**Petrol crop-spraying helicopter, unmanned**

**Who and why**
- Spraying contractors and farm co-operatives buy it from a dealer's catalogue. They treat small, wet or terraced fields that a tractor can't enter.
- They refill at the field's edge many times a day, and do their own washing and basic repairs.

**What it must do**
- Carry 26 kg of spray liquid and hover with it at 35 °C near sea level.
- Spray 3.0 to 4.5 L/min from 1 to 3 m above the crop, over a swath of 7 m, without dripping when shut off.
- Stay up for at least 15 minutes on one filling of fuel.

**Limits**
- Dry mass: 40 kg at most, so that two people can lift it.
- Main rotor: 2.8 m across at most.
- Packed for transport, with hand tools allowed: 2.0 m long, 1.0 m wide and 0.8 m high.

**Duty and surroundings**
- Dust, rain, spray mist and daily washing down.
- A 2 g landing on level ground with a full load must not bend the landing gear.
- Liquid containers come out for washing in under 5 minutes.

**Safety**
- The engine stops on command from the operator, and by a control on the aircraft.
- A fault in one control path must not stop the engine in flight.

**Must fit**
- Standard flat-fan nozzle tips with bayonet caps.
- Pump petrol. No charging in the field.

**Volume and cost**
- 200 a year.
- Factory cost: €9,000 at most. Tooling: €60,000 at most in all.
- Wearing and crash-prone pieces must be replaceable one by one.

The designer's answer:

**1. What 26 kg of liquid asks of the rotor**

I allow 36 kg dry. With 26 kg of spray and 1.9 kg of fuel it takes off at 64 kg, or 627 N.

- A 2.5 m rotor has 4.9 m² of disc. In air at 35 °C the ideal hover power is 4.7 kW. With an assumed efficiency of 0.6 it is 7.8 kW.
- A 2.2 m rotor would need 8.9 kW, more than the engine below gives on that day.
- A 2.8 m rotor saves power, but pushes the tail back 150 mm.

I take 2.5 m at 1,150 rpm.

**2. An engine that can be bolted down hard**

A 170 cc two-stroke gives 14 N m at 7,360 rpm; the generator takes 2. At the rotor that leaves (14 − 2) × 6.4 × 0.95 = 73 N m, or 8.8 kW. Thin air at 35 °C cuts this to about 8.1 kW, so the margin is only 4%.

A single cylinder would shake the frame, and rubber mounts would let the belt centres move. Two opposed cylinders of 52 × 40 mm cancel most of the shaking force. Their 25 mm offset leaves a rocking couple. The crank stands upright, parallel to the mast, so no bevel gears are needed.

**3. 6.4:1 inside a 140 mm frame**

- One belt stage from 25 teeth needs a 160-tooth pulley, 407 mm across.
- One gear stage from 20 teeth of module 1.5 needs a wheel of 195 mm.
- Two stages fit: a 25:40 belt, then 20:80 gears, whose wheel is 123 mm over its tips.

The clutch is rated at 25 N m against the engine's 17 N m peak. The freewheel carries 50 N m against 15 × 1.6 = 24, and lets the rotor turn on if the engine stops.

**4. A tail that comes apart**

A shaft-driven tail needs bevel gears, a pitch linkage and a driven coupling in the boom. An electric tail needs three cores and a plug.

Countering 73 N m at 1.53 m takes 48 N. A 470 mm propeller needs about 0.85 kW for that, and the motor is rated at 1.8 N m × 785 rad/s = 1.4 kW. The generator's 2 N m is worth 1.5 kW, with a 48 V battery as buffer and for starting.

The propeller clears the main blades' tips by about 40 mm along the boom.

Rear boom, motor mount and tail guard are easily bent in a hard landing. Glued together, one bent piece would cost all three, so screws join them. An M4 bolt goes through the boom and the mount, whose spigot fits the boom's reamed end with 0.04 mm of play. A set screw locks the guard in the mount with its dog point.

**5. Holding a blade that pulls 14 kN**

Hand-laid carbon blades would be lighter, but need moulds and hours of labour. The cost aim settles on one extrusion die. The 6063-T6 blade has a 95 mm chord, a solid nose and a hollow rear.

- Pull: 1.4 kg × (120 rad/s)² × 0.69 m = 14 kN; with the grip, about 15 kN.
- Two 7075 cuffs, glued on and held by four 5 mm rivets, take it to a 12 mm bolt.
- Each grip turns on two needle bearings and a roller thrust bearing.
- An M10 bolt clamps each thrust collar with 30 kN, twice the pull, so the joint stays shut.
- An 8 mm bolt drives the hub. At 91 N m peak it sees 91 / 0.025 = 3.6 kN per shear plane, or 72 MPa.

Three servos, rated at 5 N m each, move the swashplate. I estimate their need at 3.5 N m.

**6. Cooling without forward speed**

Fins inside a shell get no steady wind in a hover. I use water, a 280 × 120 × 64 mm radiator and two 96 W fans. At an estimated 114 W/K, 7 kW of heat puts the coolant 61 K above the air: 96 °C on a 35 °C day. The cap opens at 122 °C.

**7. Liquid beside the mast**

One 26 L tank between the frame plates, 134 mm wide and 380 mm long, would be 510 mm high and fill the gearbox's place. Two 13 L tanks go outside. Their contents lie 46 mm behind the mast, so if the empty aircraft balances at the mast, filling them moves that by only 26 × 46 / 64 = 19 mm. The pump draws from both.

The outer cradle plate comes off by two thumb screws. With two lock screws out and the hose's quick coupling undone, the tank slides out between its rails.

The 1.4 m spray boom spans 56% of the rotor, which keeps its nozzles away from the tip vortices. Six 110-02 tips give 4.5 L/min at about 2.6 bar.

**8. Two plates carry everything**

Two 3 mm side plates of 6061-T6 hold engine, gearbox, deck, boom and landing gear. Dowels line up the mast's two bearings. Folded trays carry the fuel tank, the spray pump and most of the electronics. A welded tube frame would need a jig, and machining after welding for the bearings.

Each skid is one 20 × 1.5 mm tube, braced by two cross tubes.

**9. Stopping the engine, but not by accident**

The ignition is off unless a small controller holds it on. It hears the autopilot and the radio by separate leads. A false call on one of them must not stop the engine, so only the operator's own stop counts by itself: a 32-bit code, received twice running. Either lead can bring it; the autopilot passes it on, but doesn't store it. The silence of both, for 0.5 s, also counts as a stop. The controller also cuts the spark if it hangs or loses its supply. A switch on the side plate breaks the ignition's feed and drops the battery contactor.

**Making 200 a year**
- Plates, brackets and cradles: laser-cut, with no tooling. Trays are folded, with clinch nuts where no spanner reaches.
- Engine, gearbox and head: milled or turned, mostly from 6061, 7075 and alloy steel. The gear case's two bearing seats are bored in one set-up.
- Gears: hobbed, case-hardened and ground.
- Tanks: rotomoulded HDPE, in cheap moulds. Necks, valves and fixing bosses are spin-welded; the bosses are blind, so no screw opens into the liquid.
- Shell: four vacuum-formed ASA pieces, glued in pairs.
- Skids, cross tubes, handles and tail guard: bent soft, then aged to T6.
- Bought: pistons, bearings, clutch, belt, servos, pumps, fans, tail motor, nozzles and electronics.

**Assembly and service**
1. Press the crank together, close the crankcase, and add pistons, cylinders and heads.
2. Warm the gear case and drop in the pinion, then the mast with its gear.
3. Screw each unit to the left plate. Fit the belt before the small pulley's flange. Close the frame with the right plate.
4. Add landing gear, mufflers, swashplate and head.
5. Add the tail. Its leads run inside the boom, with a plug at the coupling; compass and lamp leads run outside in clips.
6. Fit spray boom, fans, shell, tanks and blades. The coolant pump's hoses loop under the belly, and grommets guard leads at the trays.
7. Balance and track the rotor. Two jack screws reset the belt.

**Check against the brief**
The model that follows still lacks the changes I call for below. All of them must be made before its release, and their added mass comes off the hover margin.
- Room for 26 kg of liquid: not shown. There is nothing to spare: both 13 L tanks must be full, and shrinkage in moulding can take some of that. They must be drawn a little larger.
- Hover at 35 °C: missed. The 4% margin is the design's tightest number, and the 1.6 kg of nose weights that the blades need would use it up: 7.8 × (65.6 / 64)^1.5 = 8.1 kW. The rotor must therefore grow within its 2.8 m limit, and the tail move back with it. Rotor speed, gear ratio and blade pull have to be worked out together, because at 1,150 rpm longer blades would pull harder on thrust bearings that are already too small.
- Flow 3.0 to 4.5 L/min: to be tested. The pump is rated at 5, but has to give 4.5 against the nozzles' 2.6 bar and the hoses' losses.
- Swath 7 m from 1 to 3 m up: not shown. At 1 m the nozzles' jets alone cover 1.4 + 2 × 1 × tan 55° = 4.3 m. How far the downwash widens that has to be worked out; if too little, the buyer must say whether 7 m is needed so low. No dripping: to be tested. The nozzles have anti-drip diaphragms.
- 15 minutes: to be tested. At 10 kW and an assumed 0.5 kg/kWh, 1.9 kg of fuel lasts about 23 minutes.
- Dry mass 40 kg: to be tested. The 36 kg is an allowance until the first aircraft is weighed.
- Rotor 2.8 m: met, 2.5 m.
- Transport size: met, at about 1.76 × 0.62 × 0.70 m, with rear boom and spray arms off and blades set to flat pitch and folded back. A 2.8 m rotor would add 0.15 m, which makes 1.91 m.
- 2 g landing: to be tested. The skid leg sees about 160 MPa against a yield of 240; landing on one skid would overload it. The buyer must be asked whether that counts; if so, the legs need a thicker tube.
- Weather and washing: to be tested.
- Containers out in 5 minutes: to be tested.
- Engine stop: to be tested.
- Fault in one control path: missed in part. One silent path is tolerated, and so is a false call on one, but a failed stop controller, a lost supply, or a broken contact or lead at the side plate's switch cuts the spark. Stop controller, 12 V supply and the switch's ignition pole must be doubled, with separate leads from both supplies to spark, servos, autopilot and radio. How it still stops the engine when one controller sticks at "run" has to be worked out.
- Standard tips and pump petrol: met; the petrol is mixed 50:1 with oil. No field charging: to be tested. Tail, fans and pumps take 0.85 + 0.19 + 0.08 = 1.1 kW, before losses, of the generator's 1.5.
- Replaceable pieces: met for the crash-prone ones. Blades, skids, propeller, tail guard, motor mount and rear boom come off singly. For belt, clutch, bearings and other wearing pieces, the way in has to be worked out.
- Factory cost and tooling: not costed; both sums are due before release. The extruded blades, laser-cut frame and formed shell serve them.

**Weak spots still open**
- The blade's centre of mass lies at an estimated 36% of the chord. That is far back, and freedom from flutter must be proven before sale. A lighter rear and a nose weight must bring it forward to a quarter of the chord; at 5% of the chord the weight is at most 1.4 × (36 − 25) / (25 − 5) = 0.8 kg a blade, and its added pull on rivets and bolts has to be worked out.
- The thrust bearings run at 15 / 25 = 0.6 of their dynamic rating, above the usual guide of 0.5, so they are replaced on a schedule. Larger ones must take their place, in wider grips, rated at twice the pull of the weighted blade and its grip.
- The cylinder head's chamber roof is estimated at 197 °C at full power, against a limit of 200. That is too close for an estimate: the water channel, which now only rings the chamber, must reach in over it.
- One autopilot steers swashplate, throttle and tail. If it fails in flight, the engine runs on, but the helicopter comes down out of control. A second autopilot that can take over must be added.

design.py (build123d, millimetres) builds the pieces and their assembly, and ends with product, the parts list, where each made piece names the folder of its shop programs. Its other words: bodies: what moves as one, the first standing still; joins: how the copies of a body hold; joints: a tree, each at 0 in the pose drawn; loops: pins that close a linkage; couples: gears, screws, belts and cables; cables: drawn only; order: each copy with the way it comes from, and how far; show: about six seconds of the product at work; yearly: how many are made in a year; spec: the ratings, loads, sizes and flows of such a product; drives: what moves each axis; tools: tool points with their payload; balances: it walks, flies, swims or balances. Part 1 of 6:

FILE: design.py
"""Petrol crop-spraying helicopter: 2500 main rotor, electric tail, 170 cc water-cooled twin, two side tanks."""
import math
from bisect import bisect
from functools import cache
from itertools import accumulate, pairwise

from build123d import *

# x runs forward, y to the left and z up from the floor; the mast stands on the origin.

# ---------------------------------------------------------------- main sizes
PLATE_IN, PLATE_T = 70, 3  # the frame's side plates
PLATE_OUT = PLATE_IN + PLATE_T
HUB_Z, ROTOR_R, ROTOR_AT, BLADE_PITCH = 672, 1250, 58.5, 5
BOOM_Z, BOOM_D, TAIL_X, TAIL_ROTOR_D = 404, 40, -1527, 470
ENGINE_X, ENGINE_Z, BORE, STROKE = 163, 345, 52, 40  # two cylinders, 170 cc
SPRAY_X, SPRAY_Z, SPRAY_SPAN, SPRAY_TUBE = -22, 200, 1400, 16
TANK_X, CARRIER_PITCH = -37, 174
GEAR_X, LEG_PITCH, LEG_Z, SKID_D = -17, 470, 244, 20  # the landing gear's middle, and its sockets
FAN_AT, FAN_SLOPE, FAN_SIZE, FAN_HOLES = (448, 0, 506), 24.5, 120, 105
FAN_PLANE = Location(FAN_AT, (0, FAN_SLOPE, 0))
LONG_POST, SHORT_POST = 50, 38
SHELL_POSTS = [(245, 491, LONG_POST), (230, 273, SHORT_POST), (-296, 431, LONG_POST), (-286, 279, SHORT_POST)]
LEAD_IN, PRESS, TUBE_PLAY = 0.5, 0.02, 0.25
LINER_FIT, HOT_FIT, WARM_FIT = 0.06, 0.05, 0.04  # shrunk in: bearings stay tight in aluminium to 115 and to 90 deg C; their C4 play allows for the 0.02 that the race closes
FRAME_THREAD, SHAFT_THREAD = (5, 11), (8, 16)  # size and depth

X, Y, Z, ORIGIN, SIDES = Vector(1, 0, 0), Vector(0, 1, 0), Vector(0, 0, 1), Location(), (-1, 1)
FLIP = Rot(180, 0, 0)
PITCH = {3: 0.5, 4: 0.7, 5: 0.8, 6: 1, 8: 1.25, 10: 1.5}
CLEARANCE = {3: 3.4, 4: 4.5, 5: 5.5, 6: 6.6}
BEARINGS = {"6002": (15, 32, 9, 20.4), "6004": (20, 42, 12, 27), "6005": (25, 47, 12, 32), "6811": (55, 72, 9, 61)}  # bore, outside, width, inner ring
SCREWS, NUTS = {}, {}  # name: (standard, size, length, places) and (standard, size, places)


# ---------------------------------------------------------------- features that many pieces share
def facing(point, way, across=None):
    """A place whose z points that way."""
    return Location(Plane(point, x_dir=across, z_dir=way))


def lifted(places, by):
    return [place * Pos(Z=by) for place in places]


def opposite(places, through):
    """The places on the far side of what these screws pass through."""
    return [place * Pos(Z=-through) * FLIP for place in places]


def within(frames, places):
    return [frame * place for frame in frames for place in places]


def grid(xs, ys, z=0):
    return [Pos(x, y, z) for x in xs for y in ys]


def ring_of(d, count, z=0, start=0):
    return [Rot(Z=start + 360 * k / count) * Pos(d / 2, 0, z) for k in range(count)]


def block(x, y, z, r=0, axis=Axis.Z, at=ORIGIN, mode=Mode.ADD):
    """A block between those limits, its edges along axis (or all, for None) rounded."""
    solid = Solid.make_box(*(abs(b - a) for a, b in (x, y, z)), Plane((min(x), min(y), min(z))))
    if r:
        solid = solid.fillet(r, solid.edges().filter_by(axis) if axis else solid.edges())
    add(solid.moved(at), mode=mode)


def rod(place, d, z0, z1, mode=Mode.ADD):
    add(Solid.make_cylinder(d / 2, z1 - z0).moved(place * Pos(Z=z0)), mode=mode)


def drill(places, d, depth):
    add([Solid.make_cylinder(d / 2, depth).moved(place * Pos(Z=-depth)) for place in places], mode=Mode.SUBTRACT)


def tap(places, size, depth):
    """Blind threads, with the drill's hole below them."""
    drill(places, size, depth)
    drill(places, round(size - PITCH[size], 1), depth + 2 * PITCH[size])


def seat(places, d, depth):
    """Bores with a lead-in chamfer."""
    drill(places, d, depth)
    add([Solid.make_cone(d / 2, d / 2 + LEAD_IN, LEAD_IN).moved(place * Pos(Z=-LEAD_IN)) for place in places], mode=Mode.SUBTRACT)


def contour(outside, inside=(), edge=LEAD_IN):
    """The corners (r, z) of a turned piece, from its outer and inner steps (d, from, to), outside corners chamfered; a cone has a pair for d."""
    low, high = outside[0][1], outside[-1][2]
    bore = [(0, low, inside[0][1] if inside else high), *inside, (0, inside[-1][2] if inside else high, high)]
    pair = lambda d: d if isinstance(d, tuple) else (d, d)
    outer, inner = (list(dict.fromkeys((v / 2, z) for d, *ends in steps if ends[0] < ends[1] for v, z in zip(pair(d), ends))) for steps in (outside, bore))
    loop, chains = outer + inner[::-1], ([], [])
    for k, corner in enumerate(loop):
        here = Vector(corner)
        before, after = Vector(loop[k - 1]) - here, Vector(loop[(k + 1) % len(loop)]) - here
        size = min(edge, before.length / 2.5, after.length / 2.5)
        cut = corner[0] > 0 and after.cross(before).Z > after.length * before.length / 2 and size >= 0.2
        chains[k >= len(outer)].extend([tuple(here + way.normalized() * round(size, 1))[:2] for way in (before, after)] if cut else [corner])
    return chains[0], chains[1][::-1]


def section(outside, inside=(), edge=LEAD_IN):
    """The half section of a turned piece, in the XZ plane."""
    outer, inner = contour(outside, inside, edge)
    return Face(Wire.make_polygon([(r, 0, z) for r, z in outer + inner[::-1]]))


def turned(outside, inside=(), edge=LEAD_IN):
    with BuildPart() as piece:
        revolve(section(outside, inside, edge), Axis.Z)
    return piece.part


def bush(outside, inside, length, edge=0.3):
    return turned([(outside, 0, length)], [(inside, 0, length)], edge)


def tube(d, wall, length, holes=()):
    """A sawn tube along z; holes: (d, z, angle) right through."""
    with BuildPart() as piece:
        with BuildSketch():
            Circle(d / 2)
            Circle(d / 2 - wall, mode=Mode.SUBTRACT)
        extrude(amount=length)
        for size, z, angle in holes:
            drill([Rot(Z=angle) * facing((d, 0, z), X)], size, 2 * d)
    return piece.part


def bent(corners, radius, d, wall=0):
    """Tube or rod through these corners, with one bend radius."""
    with BuildPart() as piece:
        with BuildLine() as path:
            FilletPolyline(*corners, radius=radius)
        with BuildSketch(Plane(corners[0], z_dir=Vector(corners[1]) - Vector(corners[0]))):
            Circle(d / 2)
            if wall:
                Circle(d / 2 - wall, mode=Mode.SUBTRACT)
        sweep(path=path.line)
    return piece.part


def channel(length, width, height, t):
    """A sheet-metal U along x, its web's underside on z = 0; bend radius t."""
    with BuildPart() as piece:
        with BuildSketch(Plane.YZ) as profile:
            for inset, mode in ((0, Mode.ADD), (t, Mode.SUBTRACT)):
                with Locations((0, height + inset)):
                    RectangleRounded(width - 2 * inset, 2 * height, 2 * t - inset, mode=mode)
            split(bisect_by=Plane.XZ.offset(-height), keep=Keep.TOP)
        extrude(amount=length / 2, both=True)
    return piece.part


def smooth_ring(points):
    return Wire([Edge.make_spline(points, periodic=True, parameters=list(range(len(points) + 1)))])


def cornered_ring(points):
    """Each three points are a round corner; straights join them."""
    corners = [points[k:k + 3] for k in range(0, len(points), 3)]
    return Wire([edge for a, b in zip(corners, corners[1:] + corners[:1]) for edge in (Edge.make_three_point_arc(*a), Edge.make_line(a[2], b[0]))])


def skin(rings, inset, wire, floor=0):
    """A smooth solid through closed rings of points, moved inward by inset; the last ring is flat, and so is the first."""
    wires, last = [], len(rings) - 1
    axis = (rings[0][1] - rings[0][0]).cross(rings[0][len(rings[0]) // 2] - rings[0][0]).normalized()
    sense = math.copysign(1, axis.dot(rings[-1][0] - rings[0][0]))
    axis *= sense
    for k, ring in enumerate(rings):
        before, after = rings[max(k - 1, 0)], rings[min(k + 1, last)]
        points = []
        for i, p in enumerate(ring):
            step = (after[i] - before[i]).cross((ring[(i + 1) % len(ring)] - p).normalized() + (p - ring[i - 1]).normalized()).normalized() * inset * sense
            if k in (0, last):
                step += axis * ((floor if k == 0 else -inset) - step.dot(axis))
            points.append(p + step)
        wires.append(wire(points))
    return Solid.make_loft(wires)


def gear_outline(module, teeth, backlash):
    """Involute teeth of 20 degrees; a tooth lies on +x."""
    pitch = module * teeth / 2
    base, root, tip = pitch * math.cos(math.radians(20)), pitch - 1.25 * module, pitch + module
    involute = lambda r: math.tan(a := math.acos(min(base / r, 1))) - a
    half = lambda r: (math.pi * module / 2 - backlash) / (2 * pitch) + involute(pitch) - involute(r)
    polar = lambda r, a: (r * math.cos(a), r * math.sin(a))
    foot, edges = max(base, root), []
    for k in range(teeth):
        a, b = 2 * math.pi * k / teeth, 2 * math.pi * (k + 1) / teeth
        for s in SIDES:
            edges.append(Edge.make_three_point_arc(*(polar(r, a + s * half(r)) for r in (foot, (foot + tip) / 2, tip))))
            if base > root:
                edges.append(Edge.make_line(polar(root, a + s * half(foot)), polar(foot, a + s * half(foot))))
        edges.append(Edge.make_three_point_arc(*(polar(tip, a + s * half(tip)) for s in (-1, 0, 1))))
        edges.append(Edge.make_three_point_arc(*(polar(root, t) for t in (a + half(foot), (a + b) / 2, b - half(foot)))))
    return Face(Wire(edges))


def keyseat(width, length, z, floor):
    """A seat for a parallel key, DIN 6885, on the +x side of a shaft along z."""
    with BuildSketch(Plane.YZ.offset(floor)) as slot:
        with Locations((0, z)):
            SlotOverall(length, width, rotation=90)
    extrude(slot.sketch, amount=width, mode=Mode.SUBTRACT)


# ---------------------------------------------------------------- standard parts
# Every screw without a lock nut goes in with thread-locker.
HEADS = {"ISO4762": {3: (5.5, 3, 2.5), 4: (7, 4, 3), 5: (8.5, 5, 4), 6: (10, 6, 5), 8: (13, 8, 6), 10: (16, 10, 8)}, "ISO7380": {3: (5.7, 1.65, 2), 4: (7.6, 2.2, 2.5), 5: (9.5, 2.75, 3), 8: (14, 4.4, 5)},
         "ISO4017": {5: (8, 3.5, 0)}, "DIN653": {5: (20, 4, 0)}, "ISO4026": {3: (3, 0, 1.5), 4: (4, 0, 2)}, "ISO4028": {4: (4, 0, 2), 5: (5, 0, 2.5)}, "ISO7379": {8: (13, 5.5, 4), 12: (18, 8, 6)}}  # across, high, key
TIPS = {("ISO7379", 8): (6, 11), ("ISO7379", 12): (10, 16), ("ISO4028", 4): (2.5, 2), ("ISO4028", 5): (3.5, 2.5)}  # a shoulder screw's thread and a dog point: diameter, length
LOCK_NUTS = {3: (5.5, 2.4, 4), 4: (7, 3.2, 5), 5: (8, 4.7, 6.2), 6: (10, 5.2, 7), 10: (16, 8.4, 11.4)}


@cache
def make_screw(standard, size, length):
    across, high, key = HEADS[standard][size]
    with BuildPart() as screw:
        with BuildSketch(Plane.XZ):
            with BuildLine():
                tip, reach = TIPS.get((standard, size), (size, 0))
                step = [(tip / 2, reach - length), (size / 2, reach - length)] if reach else []
                shank = [(0, high), (0, -length), (0.38 * tip, -length), (tip / 2, 0.12 * tip - length), *step, (size / 2, 0)]
                if standard == "ISO7380":
                    Polyline((0.38 * size, high), *shank, (across / 2, 0), (across / 2, 0.15 * high))
                    RadiusArc((across / 2, 0.15 * high), (0.38 * size, high), -0.6 * across)
                else:
                    head = [(across / 2, 0), (across / 2, 0.9 * high), (across / 2 - 0.1 * high, high)] if high else []
                    Polyline(*shank, *head, close=True)
            make_face()
        revolve(axis=Axis.Z)
        with BuildSketch(Plane.XY.offset(high)):
            RegularPolygon((key or across) / 2, 6, major_radius=False)
        extrude(amount=-0.55 * (high or size) if key else -high, mode=Mode.SUBTRACT if key else Mode.ADD)
    return screw.part


@cache
def make_nut(standard, size):
    if standard == "CLINCH":
        return turned([(6.4, -0.9, 0), (8.7, 0, 2)], [(size, -0.9, 2)], 0)
    if standard == "DIN467":
        return turned([(10, 0, 6.5), (20, 6.5, 11.5)], [(size, 0, 11.5)], 0.3)
    across, body, high = LOCK_NUTS[size]
    with BuildPart() as nut:
        with BuildSketch():
            RegularPolygon(across / 2, 6, major_radius=False)
        extrude(amount=body)
        rod(ORIGIN, 0.92 * across, body, high)
        drill([Pos(Z=high)], size, high)
    return nut.part


def screws(name):
    *kind, places = SCREWS[name]
    return [place * make_screw(*kind) for place in places]


def nuts(name):
    *kind, places = NUTS[name]
    return [place * make_nut(*kind) for place in places]


@cache
def make_inner_ring(number):
    bore, _, width, between = BEARINGS[number]
    return turned([(between, 0, width)], [(bore, 0, width)], 0.3)


@cache
def make_outer_ring(number):
    _, outside, width, between = BEARINGS[number]
    return turned([(outside, 0, width)], [(between + 0.1, 0, width)], 0.3)


def make_seal(shaft, outside):
    """Radial shaft seal, 7 wide."""
    return turned([(outside, 0, 7)], [(shaft + 0.04, 0, 2), (outside - 4, 2, 7)], 0.3)


def make_key(width, height, length, square=False):
    """Parallel key, DIN 6885 A, or B with square ends; it lies along z on x = 0."""
    with BuildPart() as key:
        with BuildSketch(Plane.YZ):
            Rectangle(width, length) if square else SlotOverall(length, width, rotation=90)
        extrude(amount=height)
    return key.part


def make_o_ring(inside, cord):
    with BuildPart() as ring:
        Torus((inside + cord) / 2, cord / 2)
    return ring.part


BORE_RING, BORE_GROOVE = (2.3, 1.5), (48.2, 1.6)  # snap ring SB 47: its width and thickness; its groove's diameter and width


def bore_groove(face):
    """The groove (d, from, to) for a snap ring under that face."""
    return BORE_GROOVE[0], face - BORE_GROOVE[1], face


def make_bore_ring():
    """It lies in a groove under z = 0, with its gap on -x."""
    (wide, thick), (d, room) = BORE_RING, BORE_GROOVE
    with BuildPart() as ring:
        revolve(section([(d - 0.04, -(room + thick) / 2, (thick - room) / 2)], [(d - 2 * wide, -(room + thick) / 2, (thick - room) / 2)], 0), Axis.Z)
        block((-d, 0), (-3, 3), (-room, 0), mode=Mode.SUBTRACT)
    return ring.part


def make_dowel(d, length):
    return turned([(d, 0, length)], edge=0.4)


def make_ring_grommet(hole, bore, wall):
    """It sits in a wall from z = -wall to 0; its inner lip has a lead-in."""
    return turned([((hole, hole + 1.5), -wall - 1.5, -wall - 0.6), (hole + 1.5, -wall - 0.6, -wall), (hole, -wall, 0), (hole + 3, 0, 1.5)], [(bore, -wall - 1.5, 1.5)], 0.3)


BALL_WIDTH, BALL_SPACER, ROD_END_REACH, ROD_END_THREAD = 9, 2, 22, 11


@cache
def make_rod_end():
    """M4 rod end; the ball's axis is z, the shank points along +x."""
    with BuildPart() as end:
        rod(ORIGIN, 14, -2.25, 2.25)
        block((4, 12), (-3.3, 3.3), (-2, 2))
        rod(facing((0, 0, 0), X), 7.9, 10.2, ROD_END_REACH)
        Sphere(4.53, mode=Mode.SUBTRACT)
        drill([facing((ROD_END_REACH, 0, 0), X)], 4, ROD_END_THREAD)
    return end.part


@cache
def make_rod_end_ball():
    with BuildPart() as ball:
        Sphere(4.5)
        rod(ORIGIN, 5.2, -BALL_WIDTH / 2, BALL_WIDTH / 2)
        drill([Pos(Z=BALL_WIDTH)], 4.05, 2 * BALL_WIDTH)
    return ball.part


def make_stud(length):
    return turned([(4, -length, 0)], edge=0.4)


def rod_end_at(ball, toward):
    """A rod end on that ball, its shank pointing at a point."""
    way = (Vector(toward) - ball.position).normalized()
    axis = ball.z_axis.direction
    return facing(ball.position, axis - way * axis.dot(way), way)


def stud_between(a, b, length):
    way = (a.position - b.position).normalized()
    return facing((a.position + b.position) / 2 + way * length / 2, way)


def make_strap(width, height, r, wide=20, t=1.5):
    """A closed webbing strap round a section width x height."""
    with BuildPart() as strap:
        with BuildSketch():
            RectangleRounded(width + 2 * t, height + 2 * t, r + t)
            RectangleRounded(width, height, r, mode=Mode.SUBTRACT)
        extrude(amount=wide / 2, both=True)
    return strap.part


def make_box_unit(length, width, height, ears=(), ribs=0, flat=False):
    """An electronic unit in its case, on z = 0, with two sockets on top or, if flat, one in its +x end; ears: where its M4 screws stand."""
    with BuildPart() as unit:
        block((-length / 2, length / 2), (-width / 2, width / 2), (0, height), 5)
        chamfer(unit.edges().group_by(Axis.Z)[-1], 1.2)
        if flat:
            block((length / 2 - 5, length / 2), (-width / 3, width / 3), (height / 2 - 4, height / 2 + 4), mode=Mode.SUBTRACT)
        for s in () if flat else SIDES:
            block((s * (length / 2 - 16), s * (length / 2 - 6)), (-width / 3, width / 3), (height - 5, height), mode=Mode.SUBTRACT)
        for k in range(ribs):
            y = (k - (ribs - 1) / 2) * (width - 12) / ribs
            block((-length / 2, length / 2), (y - 1.5, y + 1.5), (height - 4, height), mode=Mode.SUBTRACT)
        for ear in ears:
            block((-8, 8), (-8, 8), (0, 3), 3, at=ear)
        if ears:
            drill(lifted(ears, 3), CLEARANCE[4], 3)
    return unit.part


# ---------------------------------------------------------------- shell
# The front and the rear shell are two formings each, glued along the centre line and taped inside
SHELL_WALL, SHELL_DRAFT, SEAM_GAP, GLUE_LINE = 2, 3, 1, 0.15
# Side view, from the nose over the top and back: centre line (x, z), foot of the raised panel (x, z),
# the share of the way between them that the rounded edge takes, and how full that edge is.
SHELL_RIBS = [
    (632, 366, 486, 370, 0.76, 3.0), (622, 398, 478, 391, 0.74, 3.1), (594, 426, 458, 413, 0.70, 3.3), (552, 453, 428, 435, 0.66, 4.2),
    (490, 481, 388, 460, 0.72, 5.0), (420, 513, 335, 485, 0.78, 5.0), (345, 547, 275, 506, 0.84, 4.6), (262, 580, 205, 524, 0.86, 3.8),
    (160, 601, 125, 535, 0.88, 3.4), (50, 608, 40, 543, 0.88, 3.3), (-60, 604, -50, 543, 0.88, 3.3), (-165, 583, -135, 531, 0.88, 3.1),
    (-265, 549, -210, 512, 0.86, 3.2), (-358, 509, -272, 486, 0.78, 3.4), (-438, 468, -318, 456, 0.52, 3.8), (-496, 434, -346, 422, 0.30, 4.2),
    (-527, 402, -357, 388, 0.22, 4.4), (-520, 358, -350, 356, 0.22, 4.4), (-480, 305, -328, 322, 0.24, 4.4), (-410, 252, -295, 296, 0.34, 4.4),
    (-310, 222, -245, 280, 0.56, 4.4), (-180, 215, -150, 275, 0.78, 4.4), (-40, 215, -30, 274, 0.80, 4.4), (100, 215, 90, 273, 0.80, 4.4),
    (230, 218, 195, 274, 0.80, 4.2), (345, 230, 290, 282, 0.84, 3.8), (440, 252, 365, 296, 0.86, 3.2), (515, 278, 422, 316, 0.86, 2.8),
    (578, 300, 460, 336, 0.84, 2.7), (617, 330, 480, 353, 0.80, 2.9)]
SHELL_HALF_WIDTH = ((-527, 82), (-65, 121), (632, 89))  # at the tail, the widest place and the nose
PANEL_RISE, PANEL_SLOPE, PANEL_MIDDLE = 12, 22, (-65, 400)
BLISTER_AT, BLISTER_SIZE = (112, 112, 345), (184, 75, 57)  # its middle, its half axes
COLLAR_R, COLLAR_TOP, COLLAR_SLOPE, CROWN_Z = 66, 631, 0.4, 603.5
# The blend round blister and collar: height over the flank, and how far the foot has spread there; it ends under the skin.
BLEND, BLEND_HIGH = [(-18, 18), (-10, 17.5), (-5, 16), (-2.4, 14), (-0.9, 11), (0.3, 8), (2, 5), (4.5, 2.6), (8, 1), (12.5, 0.1)], 18
BELLY_EDGE = [(-560, 398), (-522, 398), (-480, 354), (-433, 312), (-375, 275), (-306, 262), (240, 260), (360, 268), (443, 283), (530, 304), (660, 304)]
TANK_WINDOW = [(121, 523), (20, 531), (-60, 529), (-170, 508), (-235, 462), (-262, 410), (-250, 368), (-194, 340), (-194, 200), (96, 200), (100, 300), (112, 310), (112, 400)]
ROUTER_R, GROMMET_HOLE = 10, 8
NOTCH_CUTTER = 80  # the fans' opening and the boom's notch: the cutter's path in x and z, and half the width
SHELL_NOTCHES = [([((p := (FAN_PLANE * Pos(s * (FAN_SIZE - 32), 0, 7)).position).X, p.Z) for s in SIDES], FAN_SIZE / 2 + 1),
                 ([(-541, BOOM_Z + 8), (-560, BOOM_Z + 8)], BOOM_D / 2 + 4)]


def half_width(x):
    tail, widest, nose = SHELL_HALF_WIDTH
    end, taper = (nose, 2.6) if x > widest[0] else (tail, 3.3)
    return widest[1] - (widest[1] - end[1]) * abs((x - widest[0]) / (end[0] - widest[0])) ** taper


def shell_rings():
    """The left flank as rings of points, from the centre line over the rounded edge and the panel's step to its crown."""
    ribs = []
    for kx, kz, px, pz, share, full in SHELL_RIBS:
        keel, foot, middle = Vector(kx, 0, kz), Vector(px, 0, pz), Vector(PANEL_MIDDLE[0], 0, PANEL_MIDDLE[1])
        way, span, rib = (foot - keel).normalized(), (foot - keel).length, []
        lean = half_width(kx) * math.tan(math.radians(SHELL_DRAFT))
        edge = []  # a quarter superellipse, then flat to the panel
        for turn in range(91):
            c, s = math.cos(math.radians(turn)), math.sin(math.radians(turn))
            reach = (c ** full + s ** full) ** (-1 / full)
            edge.append(Vector((share * span - lean) * (1 - c * reach) + lean * s * reach, s * reach * half_width(kx)))
        edge.append(Vector(span, half_width(kx)))
        run = [0, *accumulate((b - a).length for a, b in zip(edge, edge[1:]))]
        for part in (*(0.07 * k for k in range(13)), 0.9, 0.955, 1):
            k = min(bisect(run, part * run[-1]), len(run) - 1)
            p = edge[k - 1] + (edge[k] - edge[k - 1]) * ((part * run[-1] - run[k - 1]) / (run[k] - run[k - 1]))
            rib.append((keel + way * p.X, p.Y / half_width(kx), 0))
        rib += [(foot + way * PANEL_SLOPE * t, 1, t * t * (3 - 2 * t)) for t in (0.25, 0.5, 0.75, 1)]
        rib += [(middle + (foot + way * PANEL_SLOPE - middle) * t, 1, 1) for t in (0.975, 0.94, 0.895, *(0.84 - 0.07 * k for k in range(11)))]
        ribs.append([Vector(p.X, half_width(p.X) * out + PANEL_RISE * rise, p.Z) for p, out, rise in rib])
    rings = [list(ring) for ring in zip(*ribs)]
    rings[-1] = [Vector(p.X, SHELL_HALF_WIDTH[1][1] + PANEL_RISE, p.Z) for p in rings[-1]]
    return rings


def swelling(point, flank, levels):
    """Rings of a swelling that blends into the flank. point(a, level, spread) lies on it, flank(a) is the level of its foot, and the rings above the blend are flat."""
    turn, foot = [math.radians(a) for a in range(0, 360, 10)], levels[0] - BLEND_HIGH
    level = lambda a, high: flank(a) + high + (foot - flank(a)) * (max(high, 0) / BLEND_HIGH if high > BLEND[0][0] else 1)
    return [[point(a, level(a, high), spread) for a in turn] for high, spread in BLEND] + [[point(a, flat, 0) for a in turn] for flat in levels]


def blister_rings():
    """From the rear over the top; underneath it meets the panel's step, and its blend is narrower."""
    (x, y, z), (long, out, high) = BLISTER_AT, BLISTER_SIZE
    under = lambda a: min(math.sin(a), 0) ** 2

    def point(a, level, spread):
        girth, spread = math.sqrt(1 - ((level - y) / out) ** 2), spread * (1 - 0.6 * under(a))
        return Vector(x - (long * girth + spread) * math.cos(a), level, z + (high * girth + spread) * math.sin(a))
    flank = lambda a: half_width(x - long * math.cos(a)) + PANEL_RISE - 6 * under(a)
    return swelling(point, flank, [y + out * math.sin(math.radians(a)) for a in (*range(29, 86, 7), 88)])


def collar_rings():
    """From the right side over the front; the crown falls away to both sides and to the rear."""
    def point(a, level, spread):
        r = COLLAR_R + COLLAR_SLOPE * (COLLAR_TOP - level) + spread * (1 - 0.4 * math.cos(a) ** 2)
        return Vector(r * math.sin(a), -r * math.cos(a), level)
    flank = lambda a: CROWN_Z + 3 * math.sin(a) - 5 * math.cos(a) ** 2
    return swelling(point, flank, [COLLAR_TOP + rise for rise in (-10, -4, 3, 10)])


@cache
def shell_form(inset):
    """The solid left half of the body, less inset all round: flank, blister and mast collar."""
    with BuildPart() as form:
        add(skin(shell_rings(), inset, smooth_ring, floor=-1 - inset))
        for rings in (blister_rings(), collar_rings()):
            add(skin(rings, inset, smooth_ring))
        split(bisect_by=Plane.ZX.offset(-inset / 2), keep=Keep.TOP)
    return form.part


def belly_cut():
    with BuildSketch() as cut:
        Polygon(*BELLY_EDGE, (BELLY_EDGE[-1][0], 150), (BELLY_EDGE[0][0], 150), align=None)
        fillet([v for v in cut.vertices() if -500 < v.X < 500 and v.Y > 200], 200)
        fillet([v for v in cut.vertices() if -540 < v.X < -500], ROUTER_R + 4)
    with BuildSketch() as window:
        Polygon(*TANK_WINDOW, align=None)
        fillet([v for v in window.vertices() if v.Y > 305], ROUTER_R + 4)
    return cut.sketch + window.sketch


@cache
def shell_skin():
    """The whole left skin, trimmed along the belly, the tank window, the fan opening and the boom's notch."""
    with BuildPart() as flank:
        add(shell_form(0))
        add(shell_form(SHELL_WALL), mode=Mode.SUBTRACT)
        split(bisect_by=Plane.XY.offset(COLLAR_TOP), keep=Keep.BOTTOM)
        block((-ROTOR_R, ROTOR_R), (-SHELL_WALL, GLUE_LINE / 2), (0, HUB_Z), mode=Mode.SUBTRACT)
        extrude(Plane.XZ * belly_cut(), 200, both=True, mode=Mode.SUBTRACT)
        for (start, end), half in SHELL_NOTCHES:
            with BuildSketch(Plane.XZ):
                SlotArc(Edge.make_line(start, end), NOTCH_CUTTER)
            extrude(amount=half, both=True, mode=Mode.SUBTRACT)
        drill([facing((x, PLATE_OUT + post + 20, z), Y) for x, z, post in SHELL_POSTS], GROMMET_HOLE, 30)
    return flank.part


@cache
def make_front_shell_left():
    with BuildPart() as shell:
        add(shell_skin())
        split(bisect_by=Plane.YZ.offset(SEAM_GAP / 2), keep=Keep.TOP)
    return shell.part


@cache
def make_rear_shell_left():
    with BuildPart() as shell:
        add(shell_skin())
        split(bisect_by=Plane.YZ.offset(-SEAM_GAP / 2), keep=Keep.BOTTOM)
    return shell.part


def make_front_shell_right():
    return mirror(make_front_shell_left(), Plane.XZ)


def make_rear_shell_right():
    return mirror(make_rear_shell_left(), Plane.XZ)


TAPE_W, TAPE_T = 30, 0.6
TAPES = {"Top seam tape": ((95, 318), (480, 640), -Z), "Nose seam tape": ((570, 650), (312, 428), -X), "Rear seam tape": ((-490, -95), (425, 640), -Z)}  # from and to in x and z, and the way inward


def make_seam_tape(name):
    """Laid over the inside of the centre seam while the halves lie in their jig"""
    x, z, inward = TAPES[name]
    with BuildPart() as tape:
        add(shell_form(SHELL_WALL).moved(Pos(inward * GLUE_LINE / 2)))
        block(x, (0, TAPE_W / 2), z, mode=Mode.INTERSECT)
        add(shell_form(SHELL_WALL).moved(Pos(inward * TAPE_T)), mode=Mode.SUBTRACT)
        mirror(about=Plane.XZ)
    return tape.part


def make_shell_post(length):
    """Hexagon standoff with an M5 stud, which also holds a cross spacer."""
    with BuildPart() as post:
        with BuildSketch():
            RegularPolygon(4, 6, major_radius=False)
        extrude(amount=length)
        rod(ORIGIN, 5, -12, 0)
        drill([Pos(Z=length)], 5, 12)
    return post.part


def make_grommet():
    with BuildPart() as grommet:
        revolve(section([(GROMMET_HOLE + 0.8, 0, 4), (GROMMET_HOLE, 4, 4 + SHELL_WALL), (13, 4 + SHELL_WALL, 8)], [(5.2, 0, 8)]), Axis.Z)
    return grommet.part


POST_PLACES = {length: [facing((x, s * PLATE_OUT, z), s * Y) for s in SIDES for x, z, post in SHELL_POSTS if post == length] for length in (LONG_POST, SHORT_POST)}
GROMMETS = [place * Pos(Z=length) for length, places in POST_PLACES.items() for place in places]
SCREWS["Shell screw"] = ("ISO7380", 5, 16, lifted(GROMMETS, 8))


# ---------------------------------------------------------------- engine: opposed two-stroke twin with an upright crank
# Case halves, cylinder feet, liner flanges and reed block are sealed with a film of sealant
ENGINE = Pos(ENGINE_X, 0, ENGINE_Z)
THROW, ROD_LENGTH, ROD_PLANE, CRANK_PIN, WRIST_PIN = STROKE / 2, 72, 12.5, 16, 12
PIN_BORE, BARB_THREAD = CRANK_PIN - 0.06, (12, 1.5, 9.5)
CASE_X, CASE_Y, CASE_Z, CHAMBER_D, CHAMBER_Z = 48, 44, 52, 71, 32
BARREL, BARREL_L, BOLT_SQUARE, HEAD_T, HEAD_BOSS, SQUISH = 76, 68, 31, 12, 17.5, 0.8
CHAMBER, HEAD_CHANNEL = (34, 8 + SQUISH), 7
HEAD_ROOF, ROOF_FILLET, HEAD_SEAT, HEAD_COUNTERBORE = 69, 3, 9, 11  # the roof spans chamber and water channel; the bolts' heads are sunk
EXHAUST_AT, WATER_AT, WATER_RIB, JACKET = 36.5, 57, 45, (60, 68, 20)
EXHAUST_PORT, PLENUM, LINER_D, LINER_FLANGE = (28, 13), (70, 17), 56, 3
BANKS = [ENGINE, ENGINE * FLIP]  # the left half of the engine is the right one turned over
CYLINDERS = [bank * facing((0, -CASE_Y, ROD_PLANE), -Y, X) for bank in BANKS]
HEAD_BOLTS = grid((-BOLT_SQUARE, BOLT_SQUARE), (-BOLT_SQUARE, BOLT_SQUARE))
CASE_SCREWS = grid((-41, 41), (-22,), 40)
CASE_DOWELS = grid((-40,), (-35, 35))
MOUNT_SCREWS = [facing((-CASE_X, y, 31), -X) for y in (-32, 32)]
REED_SCREWS = [facing((CASE_X, y, 24), X) for y in (-13, 13)]
STATOR_SCREWS, STATOR_PILOT, STATOR_FOOT = ring_of(60, 4, CASE_Z, 45), (44, 2), 10  # the pilot centres the stator on the crank
FLYWHEEL_GAP, FLYWHEEL_L = STATOR_FOOT + 4, 24  # from the crankcase to the rim, and the rim's width
FLYWHEEL_AT = CASE_Z + FLYWHEEL_GAP
EXHAUST_SCREWS = [facing((BARREL / 2, y, EXHAUST_AT), X) for y in (-22, 22)]
# Loop scavenging: two passages of 195 mm2 rise behind the liner, and their front walls aim the charge at a point of the bore's far side.
TRANSFER_AIM, TRANSFER_ANGLE, TRANSFER_X, TRANSFER_Z, RIB_L = -8, 60, (-18, 7.5), (28, 37), 21
PULSE, PULSE_D = (10, 12.5), 3  # a drilling past the reeds brings the crankcase's pulse to the carburettor's fuel pump
WATER_PORTS = [facing((0, s * WATER_RIB, WATER_AT), s * Y) for s in SIDES]


def make_crankcase_half():
    with BuildPart() as case:
        block((-CASE_X, CASE_X), (-CASE_Y, CASE_Y), (0, CASE_Z), 4)
        drill([FLIP], CHAMBER_D, CHAMBER_Z)
        seat([Pos(Z=CHAMBER_Z) * FLIP], 42 - HOT_FIT, 12)  # bearing 6004
        rod(Pos(Z=CASE_Z), STATOR_PILOT[0], 0, STATOR_PILOT[1])
        drill([Pos(Z=CASE_Z + STATOR_PILOT[1])], 32, CASE_Z)  # shaft seal 20 x 32 x 7
        block((0, CASE_X), (-13, 13), (0, 15), mode=Mode.SUBTRACT)  # intake from the reed valve
        for s in SIDES:
            mouth = facing((0, s * CASE_Y, -s * ROD_PLANE), s * Y, X)
            drill([mouth], *PLENUM)  # feeds the transfer passages round the piston's skirt, also at bottom centre
            tap([p for p in within([mouth], HEAD_BOLTS) if p.position.Z > 0], 6, 15.5)
        drill(lifted(CASE_SCREWS, 12), 11, 12)
        drill(CASE_SCREWS, CLEARANCE[6], 40)
        tap([FLIP * Pos(*tuple(p.position)[:2]) for p in CASE_SCREWS], 6, 12.5)
        drill([p * FLIP for p in CASE_DOWELS], 4, 9)
        tap(MOUNT_SCREWS, 6, 12.5)
        tap(REED_SCREWS + STATOR_SCREWS, 5, 10)
    return case.part


def taper(start, end, play=0):
    """A cone of 1:10 that falls from the crank's 20."""
    return (20 + play, round(20 + play - (end - start) / 10, 2)), start, end


WEB, WEB_NECK = [(66, 19, 31), (26, 31, CHAMBER_Z), (20, CHAMBER_Z, 53)], 28
CRANK_TOP = [*WEB, taper(53, 79), (15, 79, 109)]
CRANK_BOTTOM = [*WEB[:2], (20, CHAMBER_Z, FLYWHEEL_AT), taper(FLYWHEEL_AT, FLYWHEEL_AT + FLYWHEEL_L - 0.5)]
CLUTCH_KEY, GENERATOR_KEY, HUB_KEYWAY = (5, 18, 66, 6.5), (5, 16, FLYWHEEL_AT + FLYWHEEL_L / 2, 6.5), 11.8  # width, length, where along the shaft, floor


def make_crank_end(steps, key):
    """The web is cut away beside the pin; its other half balances the big end and a fifth of the piston."""
    with BuildPart() as crank:
        revolve(section(steps), Axis.Z)
        with BuildSketch() as web:
            with Locations((-THROW, 0)):
                Rectangle(2 * THROW, 80)
            SlotArc(Edge.make_line((-THROW, 0), (THROW, 0)), WEB_NECK)
            fillet([v for v in web.vertices() if abs(v.X) < 0.01 and abs(v.Y) < WEB_NECK], 6.5)
        extrude(amount=steps[-1][2], mode=Mode.INTERSECT)
        seat([Pos(THROW, 0, 19) * FLIP], PIN_BORE, 12)
        keyseat(*key)
        tap([Pos(Z=steps[-1][2])], *SHAFT_THREAD)
    return crank.part


CENTRE_WEB = [(66, -6, 6)]


def make_centre_web():
    with BuildPart() as web:
        revolve(section(CENTRE_WEB), Axis.Z)
        seat([Pos(THROW, 0, 6), Pos(-THROW, 0, -6) * FLIP], PIN_BORE, 12)
    return web.part


BIG_END, SMALL_END = (29, 22), (22, 16)


def make_con_rod(stock=0):
    with BuildPart() as con_rod:
        with BuildSketch() as outline:
            Circle(BIG_END[0] / 2)
            with Locations((ROD_LENGTH, 0)):
                Circle(SMALL_END[0] / 2)
            Polygon((0, -7), (ROD_LENGTH, -5.5), (ROD_LENGTH, 5.5), (0, 7), align=None)
            fillet([v for v in outline.vertices() if 4 < abs(v.Y) < 8], 6)
        extrude(amount=3, both=True)
        for x, (outside, bore) in ((0, BIG_END), (ROD_LENGTH, SMALL_END)):
            rod(Pos(x, 0), outside, -6, 6)
            drill([Pos(x, 0, 6)], bore - stock, 12)
    return con_rod.part


RING_GROOVE, WRIST_PIN_L, CLIP_GROOVE = (47.6, 14, 15.5), 44, (13, 1.2)
SKIRT, SKIRT_ARCH, CROWN_POCKET = -20, -10, 13  # the skirt shuts the exhaust at top centre; the charge and the other rod's big end pass its arch
PISTON_PLAY = ((0.12, SKIRT), (0.12, SKIRT_ARCH), (0.18, 4), (0.28, 12), (0.36, 20))  # cold play and where; 0.05 or more is left from 130 deg C at the skirt to 300 at the crown
PISTON = [((BORE - a, BORE - b), low, high) for (a, low), (b, high) in zip(PISTON_PLAY, PISTON_PLAY[1:])]
RING_PEG, PEG = facing((-BORE / 2, 0, RING_GROOVE[2]), -X), (1.5, 5)  # keeps the ring's gap away from the ports


def make_piston():
    """A piston maker's standard size, forged from 4032 (12% silicon), with a hard-anodised ring groove and a graphite-coated skirt."""
    with BuildPart() as piston:
        revolve(section(PISTON), Axis.Z)
        add(bush(BORE + 2, RING_GROOVE[0], RING_GROOVE[2] - RING_GROOVE[1], 0).moved(Pos(Z=RING_GROOVE[1])), mode=Mode.SUBTRACT)
        drill([Pos(Z=SKIRT) * FLIP], 45, SKIRT_ARCH - SKIRT)
        with BuildSketch(Plane.XY.offset(SKIRT)) as pocket:
            Circle(21)
            with Locations(grid((0,), (-17, 17))):
                Rectangle(21, 20, mode=Mode.SUBTRACT)  # the pin's bosses
            fillet([v for v in pocket.vertices() if abs(v.Y) > 10], 4.2)
        extrude(amount=CROWN_POCKET - SKIRT, mode=Mode.SUBTRACT)
        fillet(piston.edges().filter_by_position(Axis.Z, CROWN_POCKET - 0.1, CROWN_POCKET + 0.1), 3)
        block((-14, 14), (-BORE, BORE), (SKIRT, SKIRT_ARCH), mode=Mode.SUBTRACT)
        drill([RING_PEG], PEG[0], PEG[1] + 0.4)
        drill([facing((0, BORE / 2, 0), Y)], WRIST_PIN, BORE)
        drill([facing((0, s * (WRIST_PIN_L / 2 + CLIP_GROOVE[1]), 0), s * Y) for s in SIDES], *CLIP_GROOVE)
    return piston.part


def make_pin_clip():
    with BuildPart() as clip:
        add(bush(CLIP_GROOVE[0] - 0.04, WRIST_PIN - 1, 1, 0.25))
        block((0, WRIST_PIN), (-1.5, 1.5), (0, 1), mode=Mode.SUBTRACT)
    return clip.part


def make_piston_ring():
    with BuildPart() as ring:
        add(bush(BORE - 0.02, 48, 1.44, 0))
        block((-BORE, 0), (-0.15, 0.15), (0, 2), mode=Mode.SUBTRACT)
        block((-BORE, 0), (-0.9, 0.9), (0.65, 2), mode=Mode.SUBTRACT)
    return ring.part


def exhaust_port():
    wide, high = EXHAUST_PORT
    block((15, BARREL / 2), (-wide / 2, wide / 2), (EXHAUST_AT - high / 2, EXHAUST_AT + high / 2), 4.5, Axis.X, mode=Mode.SUBTRACT)


def make_cylinder():
    with BuildPart() as cylinder:
        block((-BARREL / 2, BARREL / 2), (-BARREL / 2, BARREL / 2), (0, BARREL_L), 7)
        with BuildSketch(Plane.XY.offset(BARREL_L)) as ribs:
            Rectangle(40, BARREL)
            Rectangle(20, 2 * WATER_RIB)
            fillet([v for v in ribs.vertices() if abs(v.X) < 11], 3.2)
        extrude(amount=-RIB_L)
        drill([Pos(Z=BARREL_L)], JACKET[1], LINER_FLANGE)
        seat([Pos(Z=BARREL_L - LINER_FLANGE)], LINER_D, BARREL_L)
        with BuildSketch() as passages:
            front = Vector(TRANSFER_AIM, 0) + Vector(50, 0).rotate(Axis.Z, TRANSFER_ANGLE)
            Polygon((TRANSFER_X[0], -front.Y), (front.X, -front.Y), (TRANSFER_AIM, 0), (front.X, front.Y), (TRANSFER_X[0], front.Y), align=None)
            Circle(PLENUM[0] / 2, mode=Mode.INTERSECT)
            fillet([v for v in passages.vertices() if abs(v.Y) > 1], 4.1)
        extrude(amount=TRANSFER_Z[1], mode=Mode.SUBTRACT)
        add(bush(JACKET[1], JACKET[0], JACKET[2], 0).moved(Pos(Z=BARREL_L - JACKET[2])), mode=Mode.SUBTRACT)
        exhaust_port()
        drill(lifted(HEAD_BOLTS, BARREL_L), CLEARANCE[6], BARREL_L)
        tap(EXHAUST_SCREWS, 5, 10)
        drill(WATER_PORTS, BARB_THREAD[0], BARB_THREAD[2])
        drill(WATER_PORTS, BARB_THREAD[0] - BARB_THREAD[1], WATER_RIB - JACKET[1] / 2 + 0.5)
    return cylinder.part


LINER = ([(LINER_D + LINER_FIT, 0, BARREL_L - LINER_FLANGE), (JACKET[0], BARREL_L - LINER_FLANGE, BARREL_L)], [(BORE, 0, BARREL_L)])


def make_liner():
    """Grey iron, shrunk into the cylinder and clamped by the head; the ports' edges are broken and the bore is honed."""
    with BuildPart() as liner:
        revolve(section(*LINER), Axis.Z)
        exhaust_port()
        block(TRANSFER_X, (-BORE, BORE), TRANSFER_Z, 2.6, Axis.Y, mode=Mode.SUBTRACT)
    return liner.part


FIRE_RING, WATER_RING, CORD, O_GROOVE = 55, 70, 1.5, (2, 1.15)  # O-rings by their inside; the grooves' width and depth squeeze them by 23%


def make_cylinder_head():
    """It sits metal to metal; one O-ring seals the gas on the liner's flange, the other the water."""
    with BuildPart() as head:
        block((-BARREL / 2, BARREL / 2), (-BARREL / 2, BARREL / 2), (0, HEAD_T), 7)
        rod(ORIGIN, HEAD_ROOF, HEAD_T, HEAD_BOSS)
        fillet(head.faces().filter_by(Plane.XY).sort_by(Axis.Z)[1].inner_wires().edges(), ROOF_FILLET)
        drill([FLIP], BORE, SQUISH)
        drill([FLIP], *CHAMBER)  # combustion chamber
        add(bush(JACKET[1] - 1, JACKET[0], HEAD_CHANNEL, 0), mode=Mode.SUBTRACT)
        for inside in (FIRE_RING, WATER_RING):
            add(bush(inside + 2 * CORD, inside + 2 * CORD - 2 * O_GROOVE[0], O_GROOVE[1], 0), mode=Mode.SUBTRACT)
        drill([Pos(Z=HEAD_BOSS)], 10, HEAD_BOSS)  # spark plug M10 x 1
        drill(lifted(HEAD_BOLTS, HEAD_T), HEAD_COUNTERBORE, HEAD_T - HEAD_SEAT)
        drill(lifted(HEAD_BOLTS, HEAD_T), CLEARANCE[6], HEAD_T)
    return head.part


def make_spark_plug():
    with BuildPart() as plug:
        revolve(section([(10, -8.6, 0), (13, 0, 10), (8, 10, 26), (4, 26, 31)]), Axis.Z)
        with BuildSketch(Plane.XY.offset(3)):
            RegularPolygon(7, 6, major_radius=False)
        extrude(amount=5)
    return plug.part


def make_plug_cap():
    with BuildPart() as cap:
        revolve(section([(17, 10, 36)], [(7.7, 10, 26), (4, 26, 31)], 1.5), Axis.Z)
        rod(facing((0, 0, 28), -X), 11, 5, 22)
    return cap.part


def make_barb():
    with BuildPart() as barb:
        with BuildSketch():
            RegularPolygon(7.5, 6, major_radius=False)
            Circle(5, mode=Mode.SUBTRACT)
        extrude(amount=6)
        revolve(section([(BARB_THREAD[0], -9, 0), (14, 0, 24)], [(8, -9, 24)]), Axis.Z)
    return barb.part


REED_X, REED_T, CARB_L = CASE_X, 14, 38
THROTTLE_X = ENGINE_X + REED_X + REED_T + 20
CARB_SCREWS = [facing((0, y, 0), X) for y in (-26, 26)]
FUEL_INLET = facing((24, -13, -25), -Z)

def make_reed_block():
    with BuildPart() as reed:
        block((0, REED_T), (-32, 32), (-31, 31), 10, Axis.X)
        drill([facing((REED_T, 0, 0), X)], 24, REED_T)
        drill([facing((REED_T, *PULSE), X)], PULSE_D, REED_T)
        drill(within([Pos(REED_T - CASE_X, 0) * turn for turn in (ORIGIN, FLIP)], REED_SCREWS), 9.5, 6)
        drill(within([Pos(REED_T - CASE_X, 0) * turn for turn in (ORIGIN, FLIP)], REED_SCREWS), CLEARANCE[5], REED_T)
        drill(within([Pos(REED_T, 0)], CARB_SCREWS), 5, 12)
    return reed.part


def make_carburettor():
    with BuildPart() as carb:
        block((0, 6), (-32, 32), (-8, 8), 6, Axis.X)
        block((0, CARB_L), (-20, 20), (-17, 17), 3, Axis.X)
        rod(facing((0, 0, 0), X), 32, CARB_L, CARB_L + 14)
        rod(FUEL_INLET, 4, -8, 0)
        drill([facing((0, *PULSE), -X)], PULSE_D, 20)  # to the pump's diaphragm
        drill([facing((CARB_L + 14, 0, 0), X)], 24, CARB_L + 14)
        drill([Pos(20, 0, 17)], 6.05, 31)
        drill(within([Pos(6, 0)], CARB_SCREWS), CLEARANCE[5], 6)
    return carb.part


THROTTLE_FLAT, THROTTLE_L, THROTTLE_Z = 2.5, 29, ENGINE_Z + 44
THROTTLE_SCREWS = [facing((8, 0, z), X) for z in (4.5, THROTTLE_L - 4.5)]


def make_throttle_spindle():
    with BuildPart() as spindle:
        rod(ORIGIN, 6, -13.9, 54)
        rod(facing((0, 0, 0), X), 23.2, -0.4, 0.4)
        block((THROTTLE_FLAT, 4), (-3, 3), (44, 54), mode=Mode.SUBTRACT)
    return spindle.part


def make_throttle_shaft():
    with BuildPart() as shaft:
        rod(ORIGIN, 6, -5.9, 11)
        block((THROTTLE_FLAT, 4), (-3, 3), (1, 11), mode=Mode.SUBTRACT)
    return shaft.part


def make_throttle_coupling():
    """Its slit middle gives to what the engine and the servo stand out of line; the set screws bear on flats."""
    with BuildPart() as coupling:
        revolve(section([(16, 0, THROTTLE_L)], [(6.05, 0, 10.2), (7, 10.2, THROTTLE_L - 10.2), (6.05, THROTTLE_L - 10.2, THROTTLE_L)]), Axis.Z)
        for k in range(6):
            block((-1.5, 9), (-9, 9), (10.5 + 1.5 * k, 11 + 1.5 * k), at=Rot(Z=90 * k), mode=Mode.SUBTRACT)
        drill(THROTTLE_SCREWS, 3, 8)
    return coupling.part


def make_servo(length, width, height, shaft):
    """A servo whose shaft stands on the origin; the case lies below z = 0, the tabs from z = -10 to -7."""
    with BuildPart() as servo:
        block((-width / 2, length - width / 2), (-width / 2, width / 2), (-height, 0), 2)
        block((-width / 2 - 8, length - width / 2 + 8), (-width / 2 + 1, width / 2 - 1), (-10, -7), 2)
        drill([ORIGIN], shaft + 0.05, 6)
        drill(lifted(servo_holes(length, width), 3), CLEARANCE[4 if width > 20 else 3], 3)
    return servo.part


def servo_holes(length, width):
    return grid((-width / 2 - 4.5, length - width / 2 + 4.5), (-width / 4, width / 4), -10)


def make_servo_shaft(d, reach):
    return turned([(d, -5.9, reach)], [(3, reach - 8, reach)], 0.3)


STATOR_D, STATOR_L, STATOR_BORE, FLYWHEEL_HUB = 72, STATOR_FOOT + 22, 36, 32  # the hub runs 2 clear all round
PHASE_D, LEAD_Y, LEAD_WAY = 7, 24, (22, 7.1)  # the three cores leave the stator's foot side by side, through a way of this width and height


def make_generator_stator():
    with BuildPart() as stator:
        revolve(section([(STATOR_D, 0, STATOR_FOOT), (82, STATOR_FOOT, STATOR_L)], [(STATOR_BORE, 0, STATOR_L)]), Axis.Z)
        block((15, STATOR_D / 2), (LEAD_Y - LEAD_WAY[0] / 2, LEAD_Y + LEAD_WAY[0] / 2), (0, LEAD_WAY[1] + 1))  # the leads are potted in here
        seat([FLIP], STATOR_PILOT[0] + 0.04, STATOR_PILOT[1] + 0.5)
        drill(lifted(STATOR_SCREWS, STATOR_L - CASE_Z), 9.5, STATOR_L - 4)
        drill(lifted(STATOR_SCREWS, 4 - CASE_Z), CLEARANCE[5], 4)
    return stator.part


FLYWHEEL_D, ADVANCE, TRIGGER_Z = 96, 28, ENGINE_Z - FLYWHEEL_AT - FLYWHEEL_L / 2


def make_generator_rotor():
    """The magnet in its rim passes the crank sensor ADVANCE degrees before top centre."""
    with BuildPart() as rotor:
        revolve(section([(FLYWHEEL_D, 0, FLYWHEEL_L)], [(83, 0, FLYWHEEL_L - 4), (24, FLYWHEEL_L - 4, FLYWHEEL_L)]), Axis.Z)
        revolve(section([(FLYWHEEL_HUB, 0, FLYWHEEL_L)], [taper(0, FLYWHEEL_L, 0.02)]), Axis.Z)
        block((0, HUB_KEYWAY), (-2.5, 2.5), (0, FLYWHEEL_L), mode=Mode.SUBTRACT)
        rod(Rot(Z=270 - ADVANCE) * facing((FLYWHEEL_D / 2, 0, FLYWHEEL_L / 2), X), 6, -1, 0.3)
        drill(ring_of(60, 6, FLYWHEEL_L), 14, 4)
    return rotor.part


WASHER_T = 4
END_WASHER = ([(24, 0, WASHER_T)], [(8.4, 0, WASHER_T)])
BULKHEAD_T, BULKHEAD_Z, BULKHEAD_ROWS = 10, 48, (-40, -26, 0, 26, 40)
BULKHEAD_THREADS = [facing((-BULKHEAD_T / 2, s * PLATE_IN, z), s * Y) for s in SIDES for z in BULKHEAD_ROWS]


BRACKET_T, BRACKET_L, SENSOR_REACH = 5, 36, 13.7  # the sensor ends 1 from the magnet
BRACKET_SCREWS = grid((-8, 8), (BRACKET_L,))
BRACKET = facing((ENGINE_X - CASE_X - BULKHEAD_T, 0, TRIGGER_Z), -X, -Y)


def make_sensor_bracket():
    with BuildPart() as bracket:
        with BuildSketch() as outline:
            SlotArc(Edge.make_line((0, 0), (0, BRACKET_L - 3)), 16)
            SlotArc(Edge.make_line(*(p.position for p in BRACKET_SCREWS)), 12)
            fillet([v for v in outline.vertices() if abs(v.X) > 7 and 5 < BRACKET_L - v.Y < 10], 2)
        extrude(amount=BRACKET_T)
        drill([Pos(Z=BRACKET_T)], 8, BRACKET_T)
        drill(lifted(BRACKET_SCREWS, BRACKET_T), CLEARANCE[4], BRACKET_T)
    return bracket.part


LEAD_GUARD, LEAD_GUARD_TOP, LEAD_GUARD_FLOOR = ENGINE * Pos(-CASE_X, LEAD_Y, -CASE_Z), CASE_Z - BULKHEAD_Z, -LEAD_WAY[1] - 2
LEAD_GUARD_SCREWS, LEAD_GUARD_THREAD = grid((-BULKHEAD_T / 2,), (-24, 24)), (4, 8)
LEAD_GUARD_THREADS = [Pos(0, LEAD_Y, -BULKHEAD_Z) * p * FLIP for p in LEAD_GUARD_SCREWS]


def make_lead_guard():
    """A trough under the bulkhead: it holds the stator's three cores against the crankcase, and its floor passes 5 over the flywheel's rim."""
    half, end = LEAD_WAY[0] / 2, CASE_X - STATOR_D / 2 - 0.5
    with BuildPart() as guard:
        with BuildSketch(Plane.XY.offset(LEAD_GUARD_FLOOR)) as plan:
            SlotArc(Edge.make_line(*(p.position for p in LEAD_GUARD_SCREWS)), BULKHEAD_T)
            Rectangle(end, 2 * half + 4, align=(Align.MIN, Align.CENTER))
            fillet([v for v in plan.vertices() if abs(v.X) < 0.01 and abs(v.Y) < half + 3], 3.2)
        extrude(amount=LEAD_GUARD_TOP - LEAD_GUARD_FLOOR)
        block((-0.5, end), (-CASE_Y, CASE_Y), (0, LEAD_GUARD_TOP), mode=Mode.SUBTRACT)
        block((-BULKHEAD_T, end), (-half, half), (-LEAD_WAY[1], LEAD_GUARD_TOP), mode=Mode.SUBTRACT)
        drill(lifted(LEAD_GUARD_SCREWS, LEAD_GUARD_TOP), CLEARANCE[4], LEAD_GUARD_TOP - LEAD_GUARD_FLOOR)
    return guard.part


def make_end_washer():
    return turned(*END_WASHER)


def make_bulkhead():
    """Behind the crankcase; two jack screws push it along the side plates' slots to tension the belt, and stop it there."""
    with BuildPart() as bulkhead:
        block((-BULKHEAD_T, 0), (-PLATE_IN, PLATE_IN), (-BULKHEAD_Z, BULKHEAD_Z))
        block((-BULKHEAD_T, 0), (-22, 22), (-36, 36), 8, Axis.X, mode=Mode.SUBTRACT)
        for s in SIDES:
            block((-BULKHEAD_T, 0), (s * 30, s * 52), (-20, 20), 8, Axis.X, mode=Mode.SUBTRACT)
        tap(BULKHEAD_THREADS, *FRAME_THREAD)
        tap(LEAD_GUARD_THREADS, *LEAD_GUARD_THREAD)
        drill(within([Pos(CASE_X - ENGINE_X, 0, -ENGINE_Z) * BRACKET], BRACKET_SCREWS), 4, BULKHEAD_T)
        drill(within([Pos(CASE_X - BULKHEAD_T, 0) * turn for turn in (ORIGIN, FLIP)], MOUNT_SCREWS), CLEARANCE[6], BULKHEAD_T)
    return bulkhead.part


# Each muffler is TIG-welded from flange, header, can, two ends and the stub that leaves the belly.
CAN_D, CAN_L, CAN_AT, HEADER_D, FLANGE_T, STUB_D = 70, 136, (150, 64), 28, 4, 25
CAN_WALL, STUB_WALL, STUB_R, GASKET_T, LAGGING = 1, 1.2, 40, 1, 6
EXHAUST_HEADER = (HEADER_D, CAN_WALL, CAN_AT[0] - BARREL / 2 - 14)
CAN_INLET = (CAN_AT[1] - CASE_Y - EXHAUST_AT, ROD_PLANE)
STUB = [(0, 0, 30), (0, 0, -64), (52, 0, -64)]
CANS = [bank * Pos(CAN_AT[0], -CAN_AT[1], -CAN_L / 2) for bank in BANKS]
CAN_ENDS = [Pos(ENGINE_X + CAN_AT[0], s * CAN_AT[1], ENGINE_Z + z) for z in (CAN_L / 2, -CAN_L / 2 - CAN_WALL) for s in SIDES]
STUBS = [place * Rot(Z=s * 45) for place, s in zip(CAN_ENDS[2:], SIDES)]
FLANGES = [c * facing((BARREL / 2 + GASKET_T, 0, EXHAUST_AT), X, Y) for c in CYLINDERS]
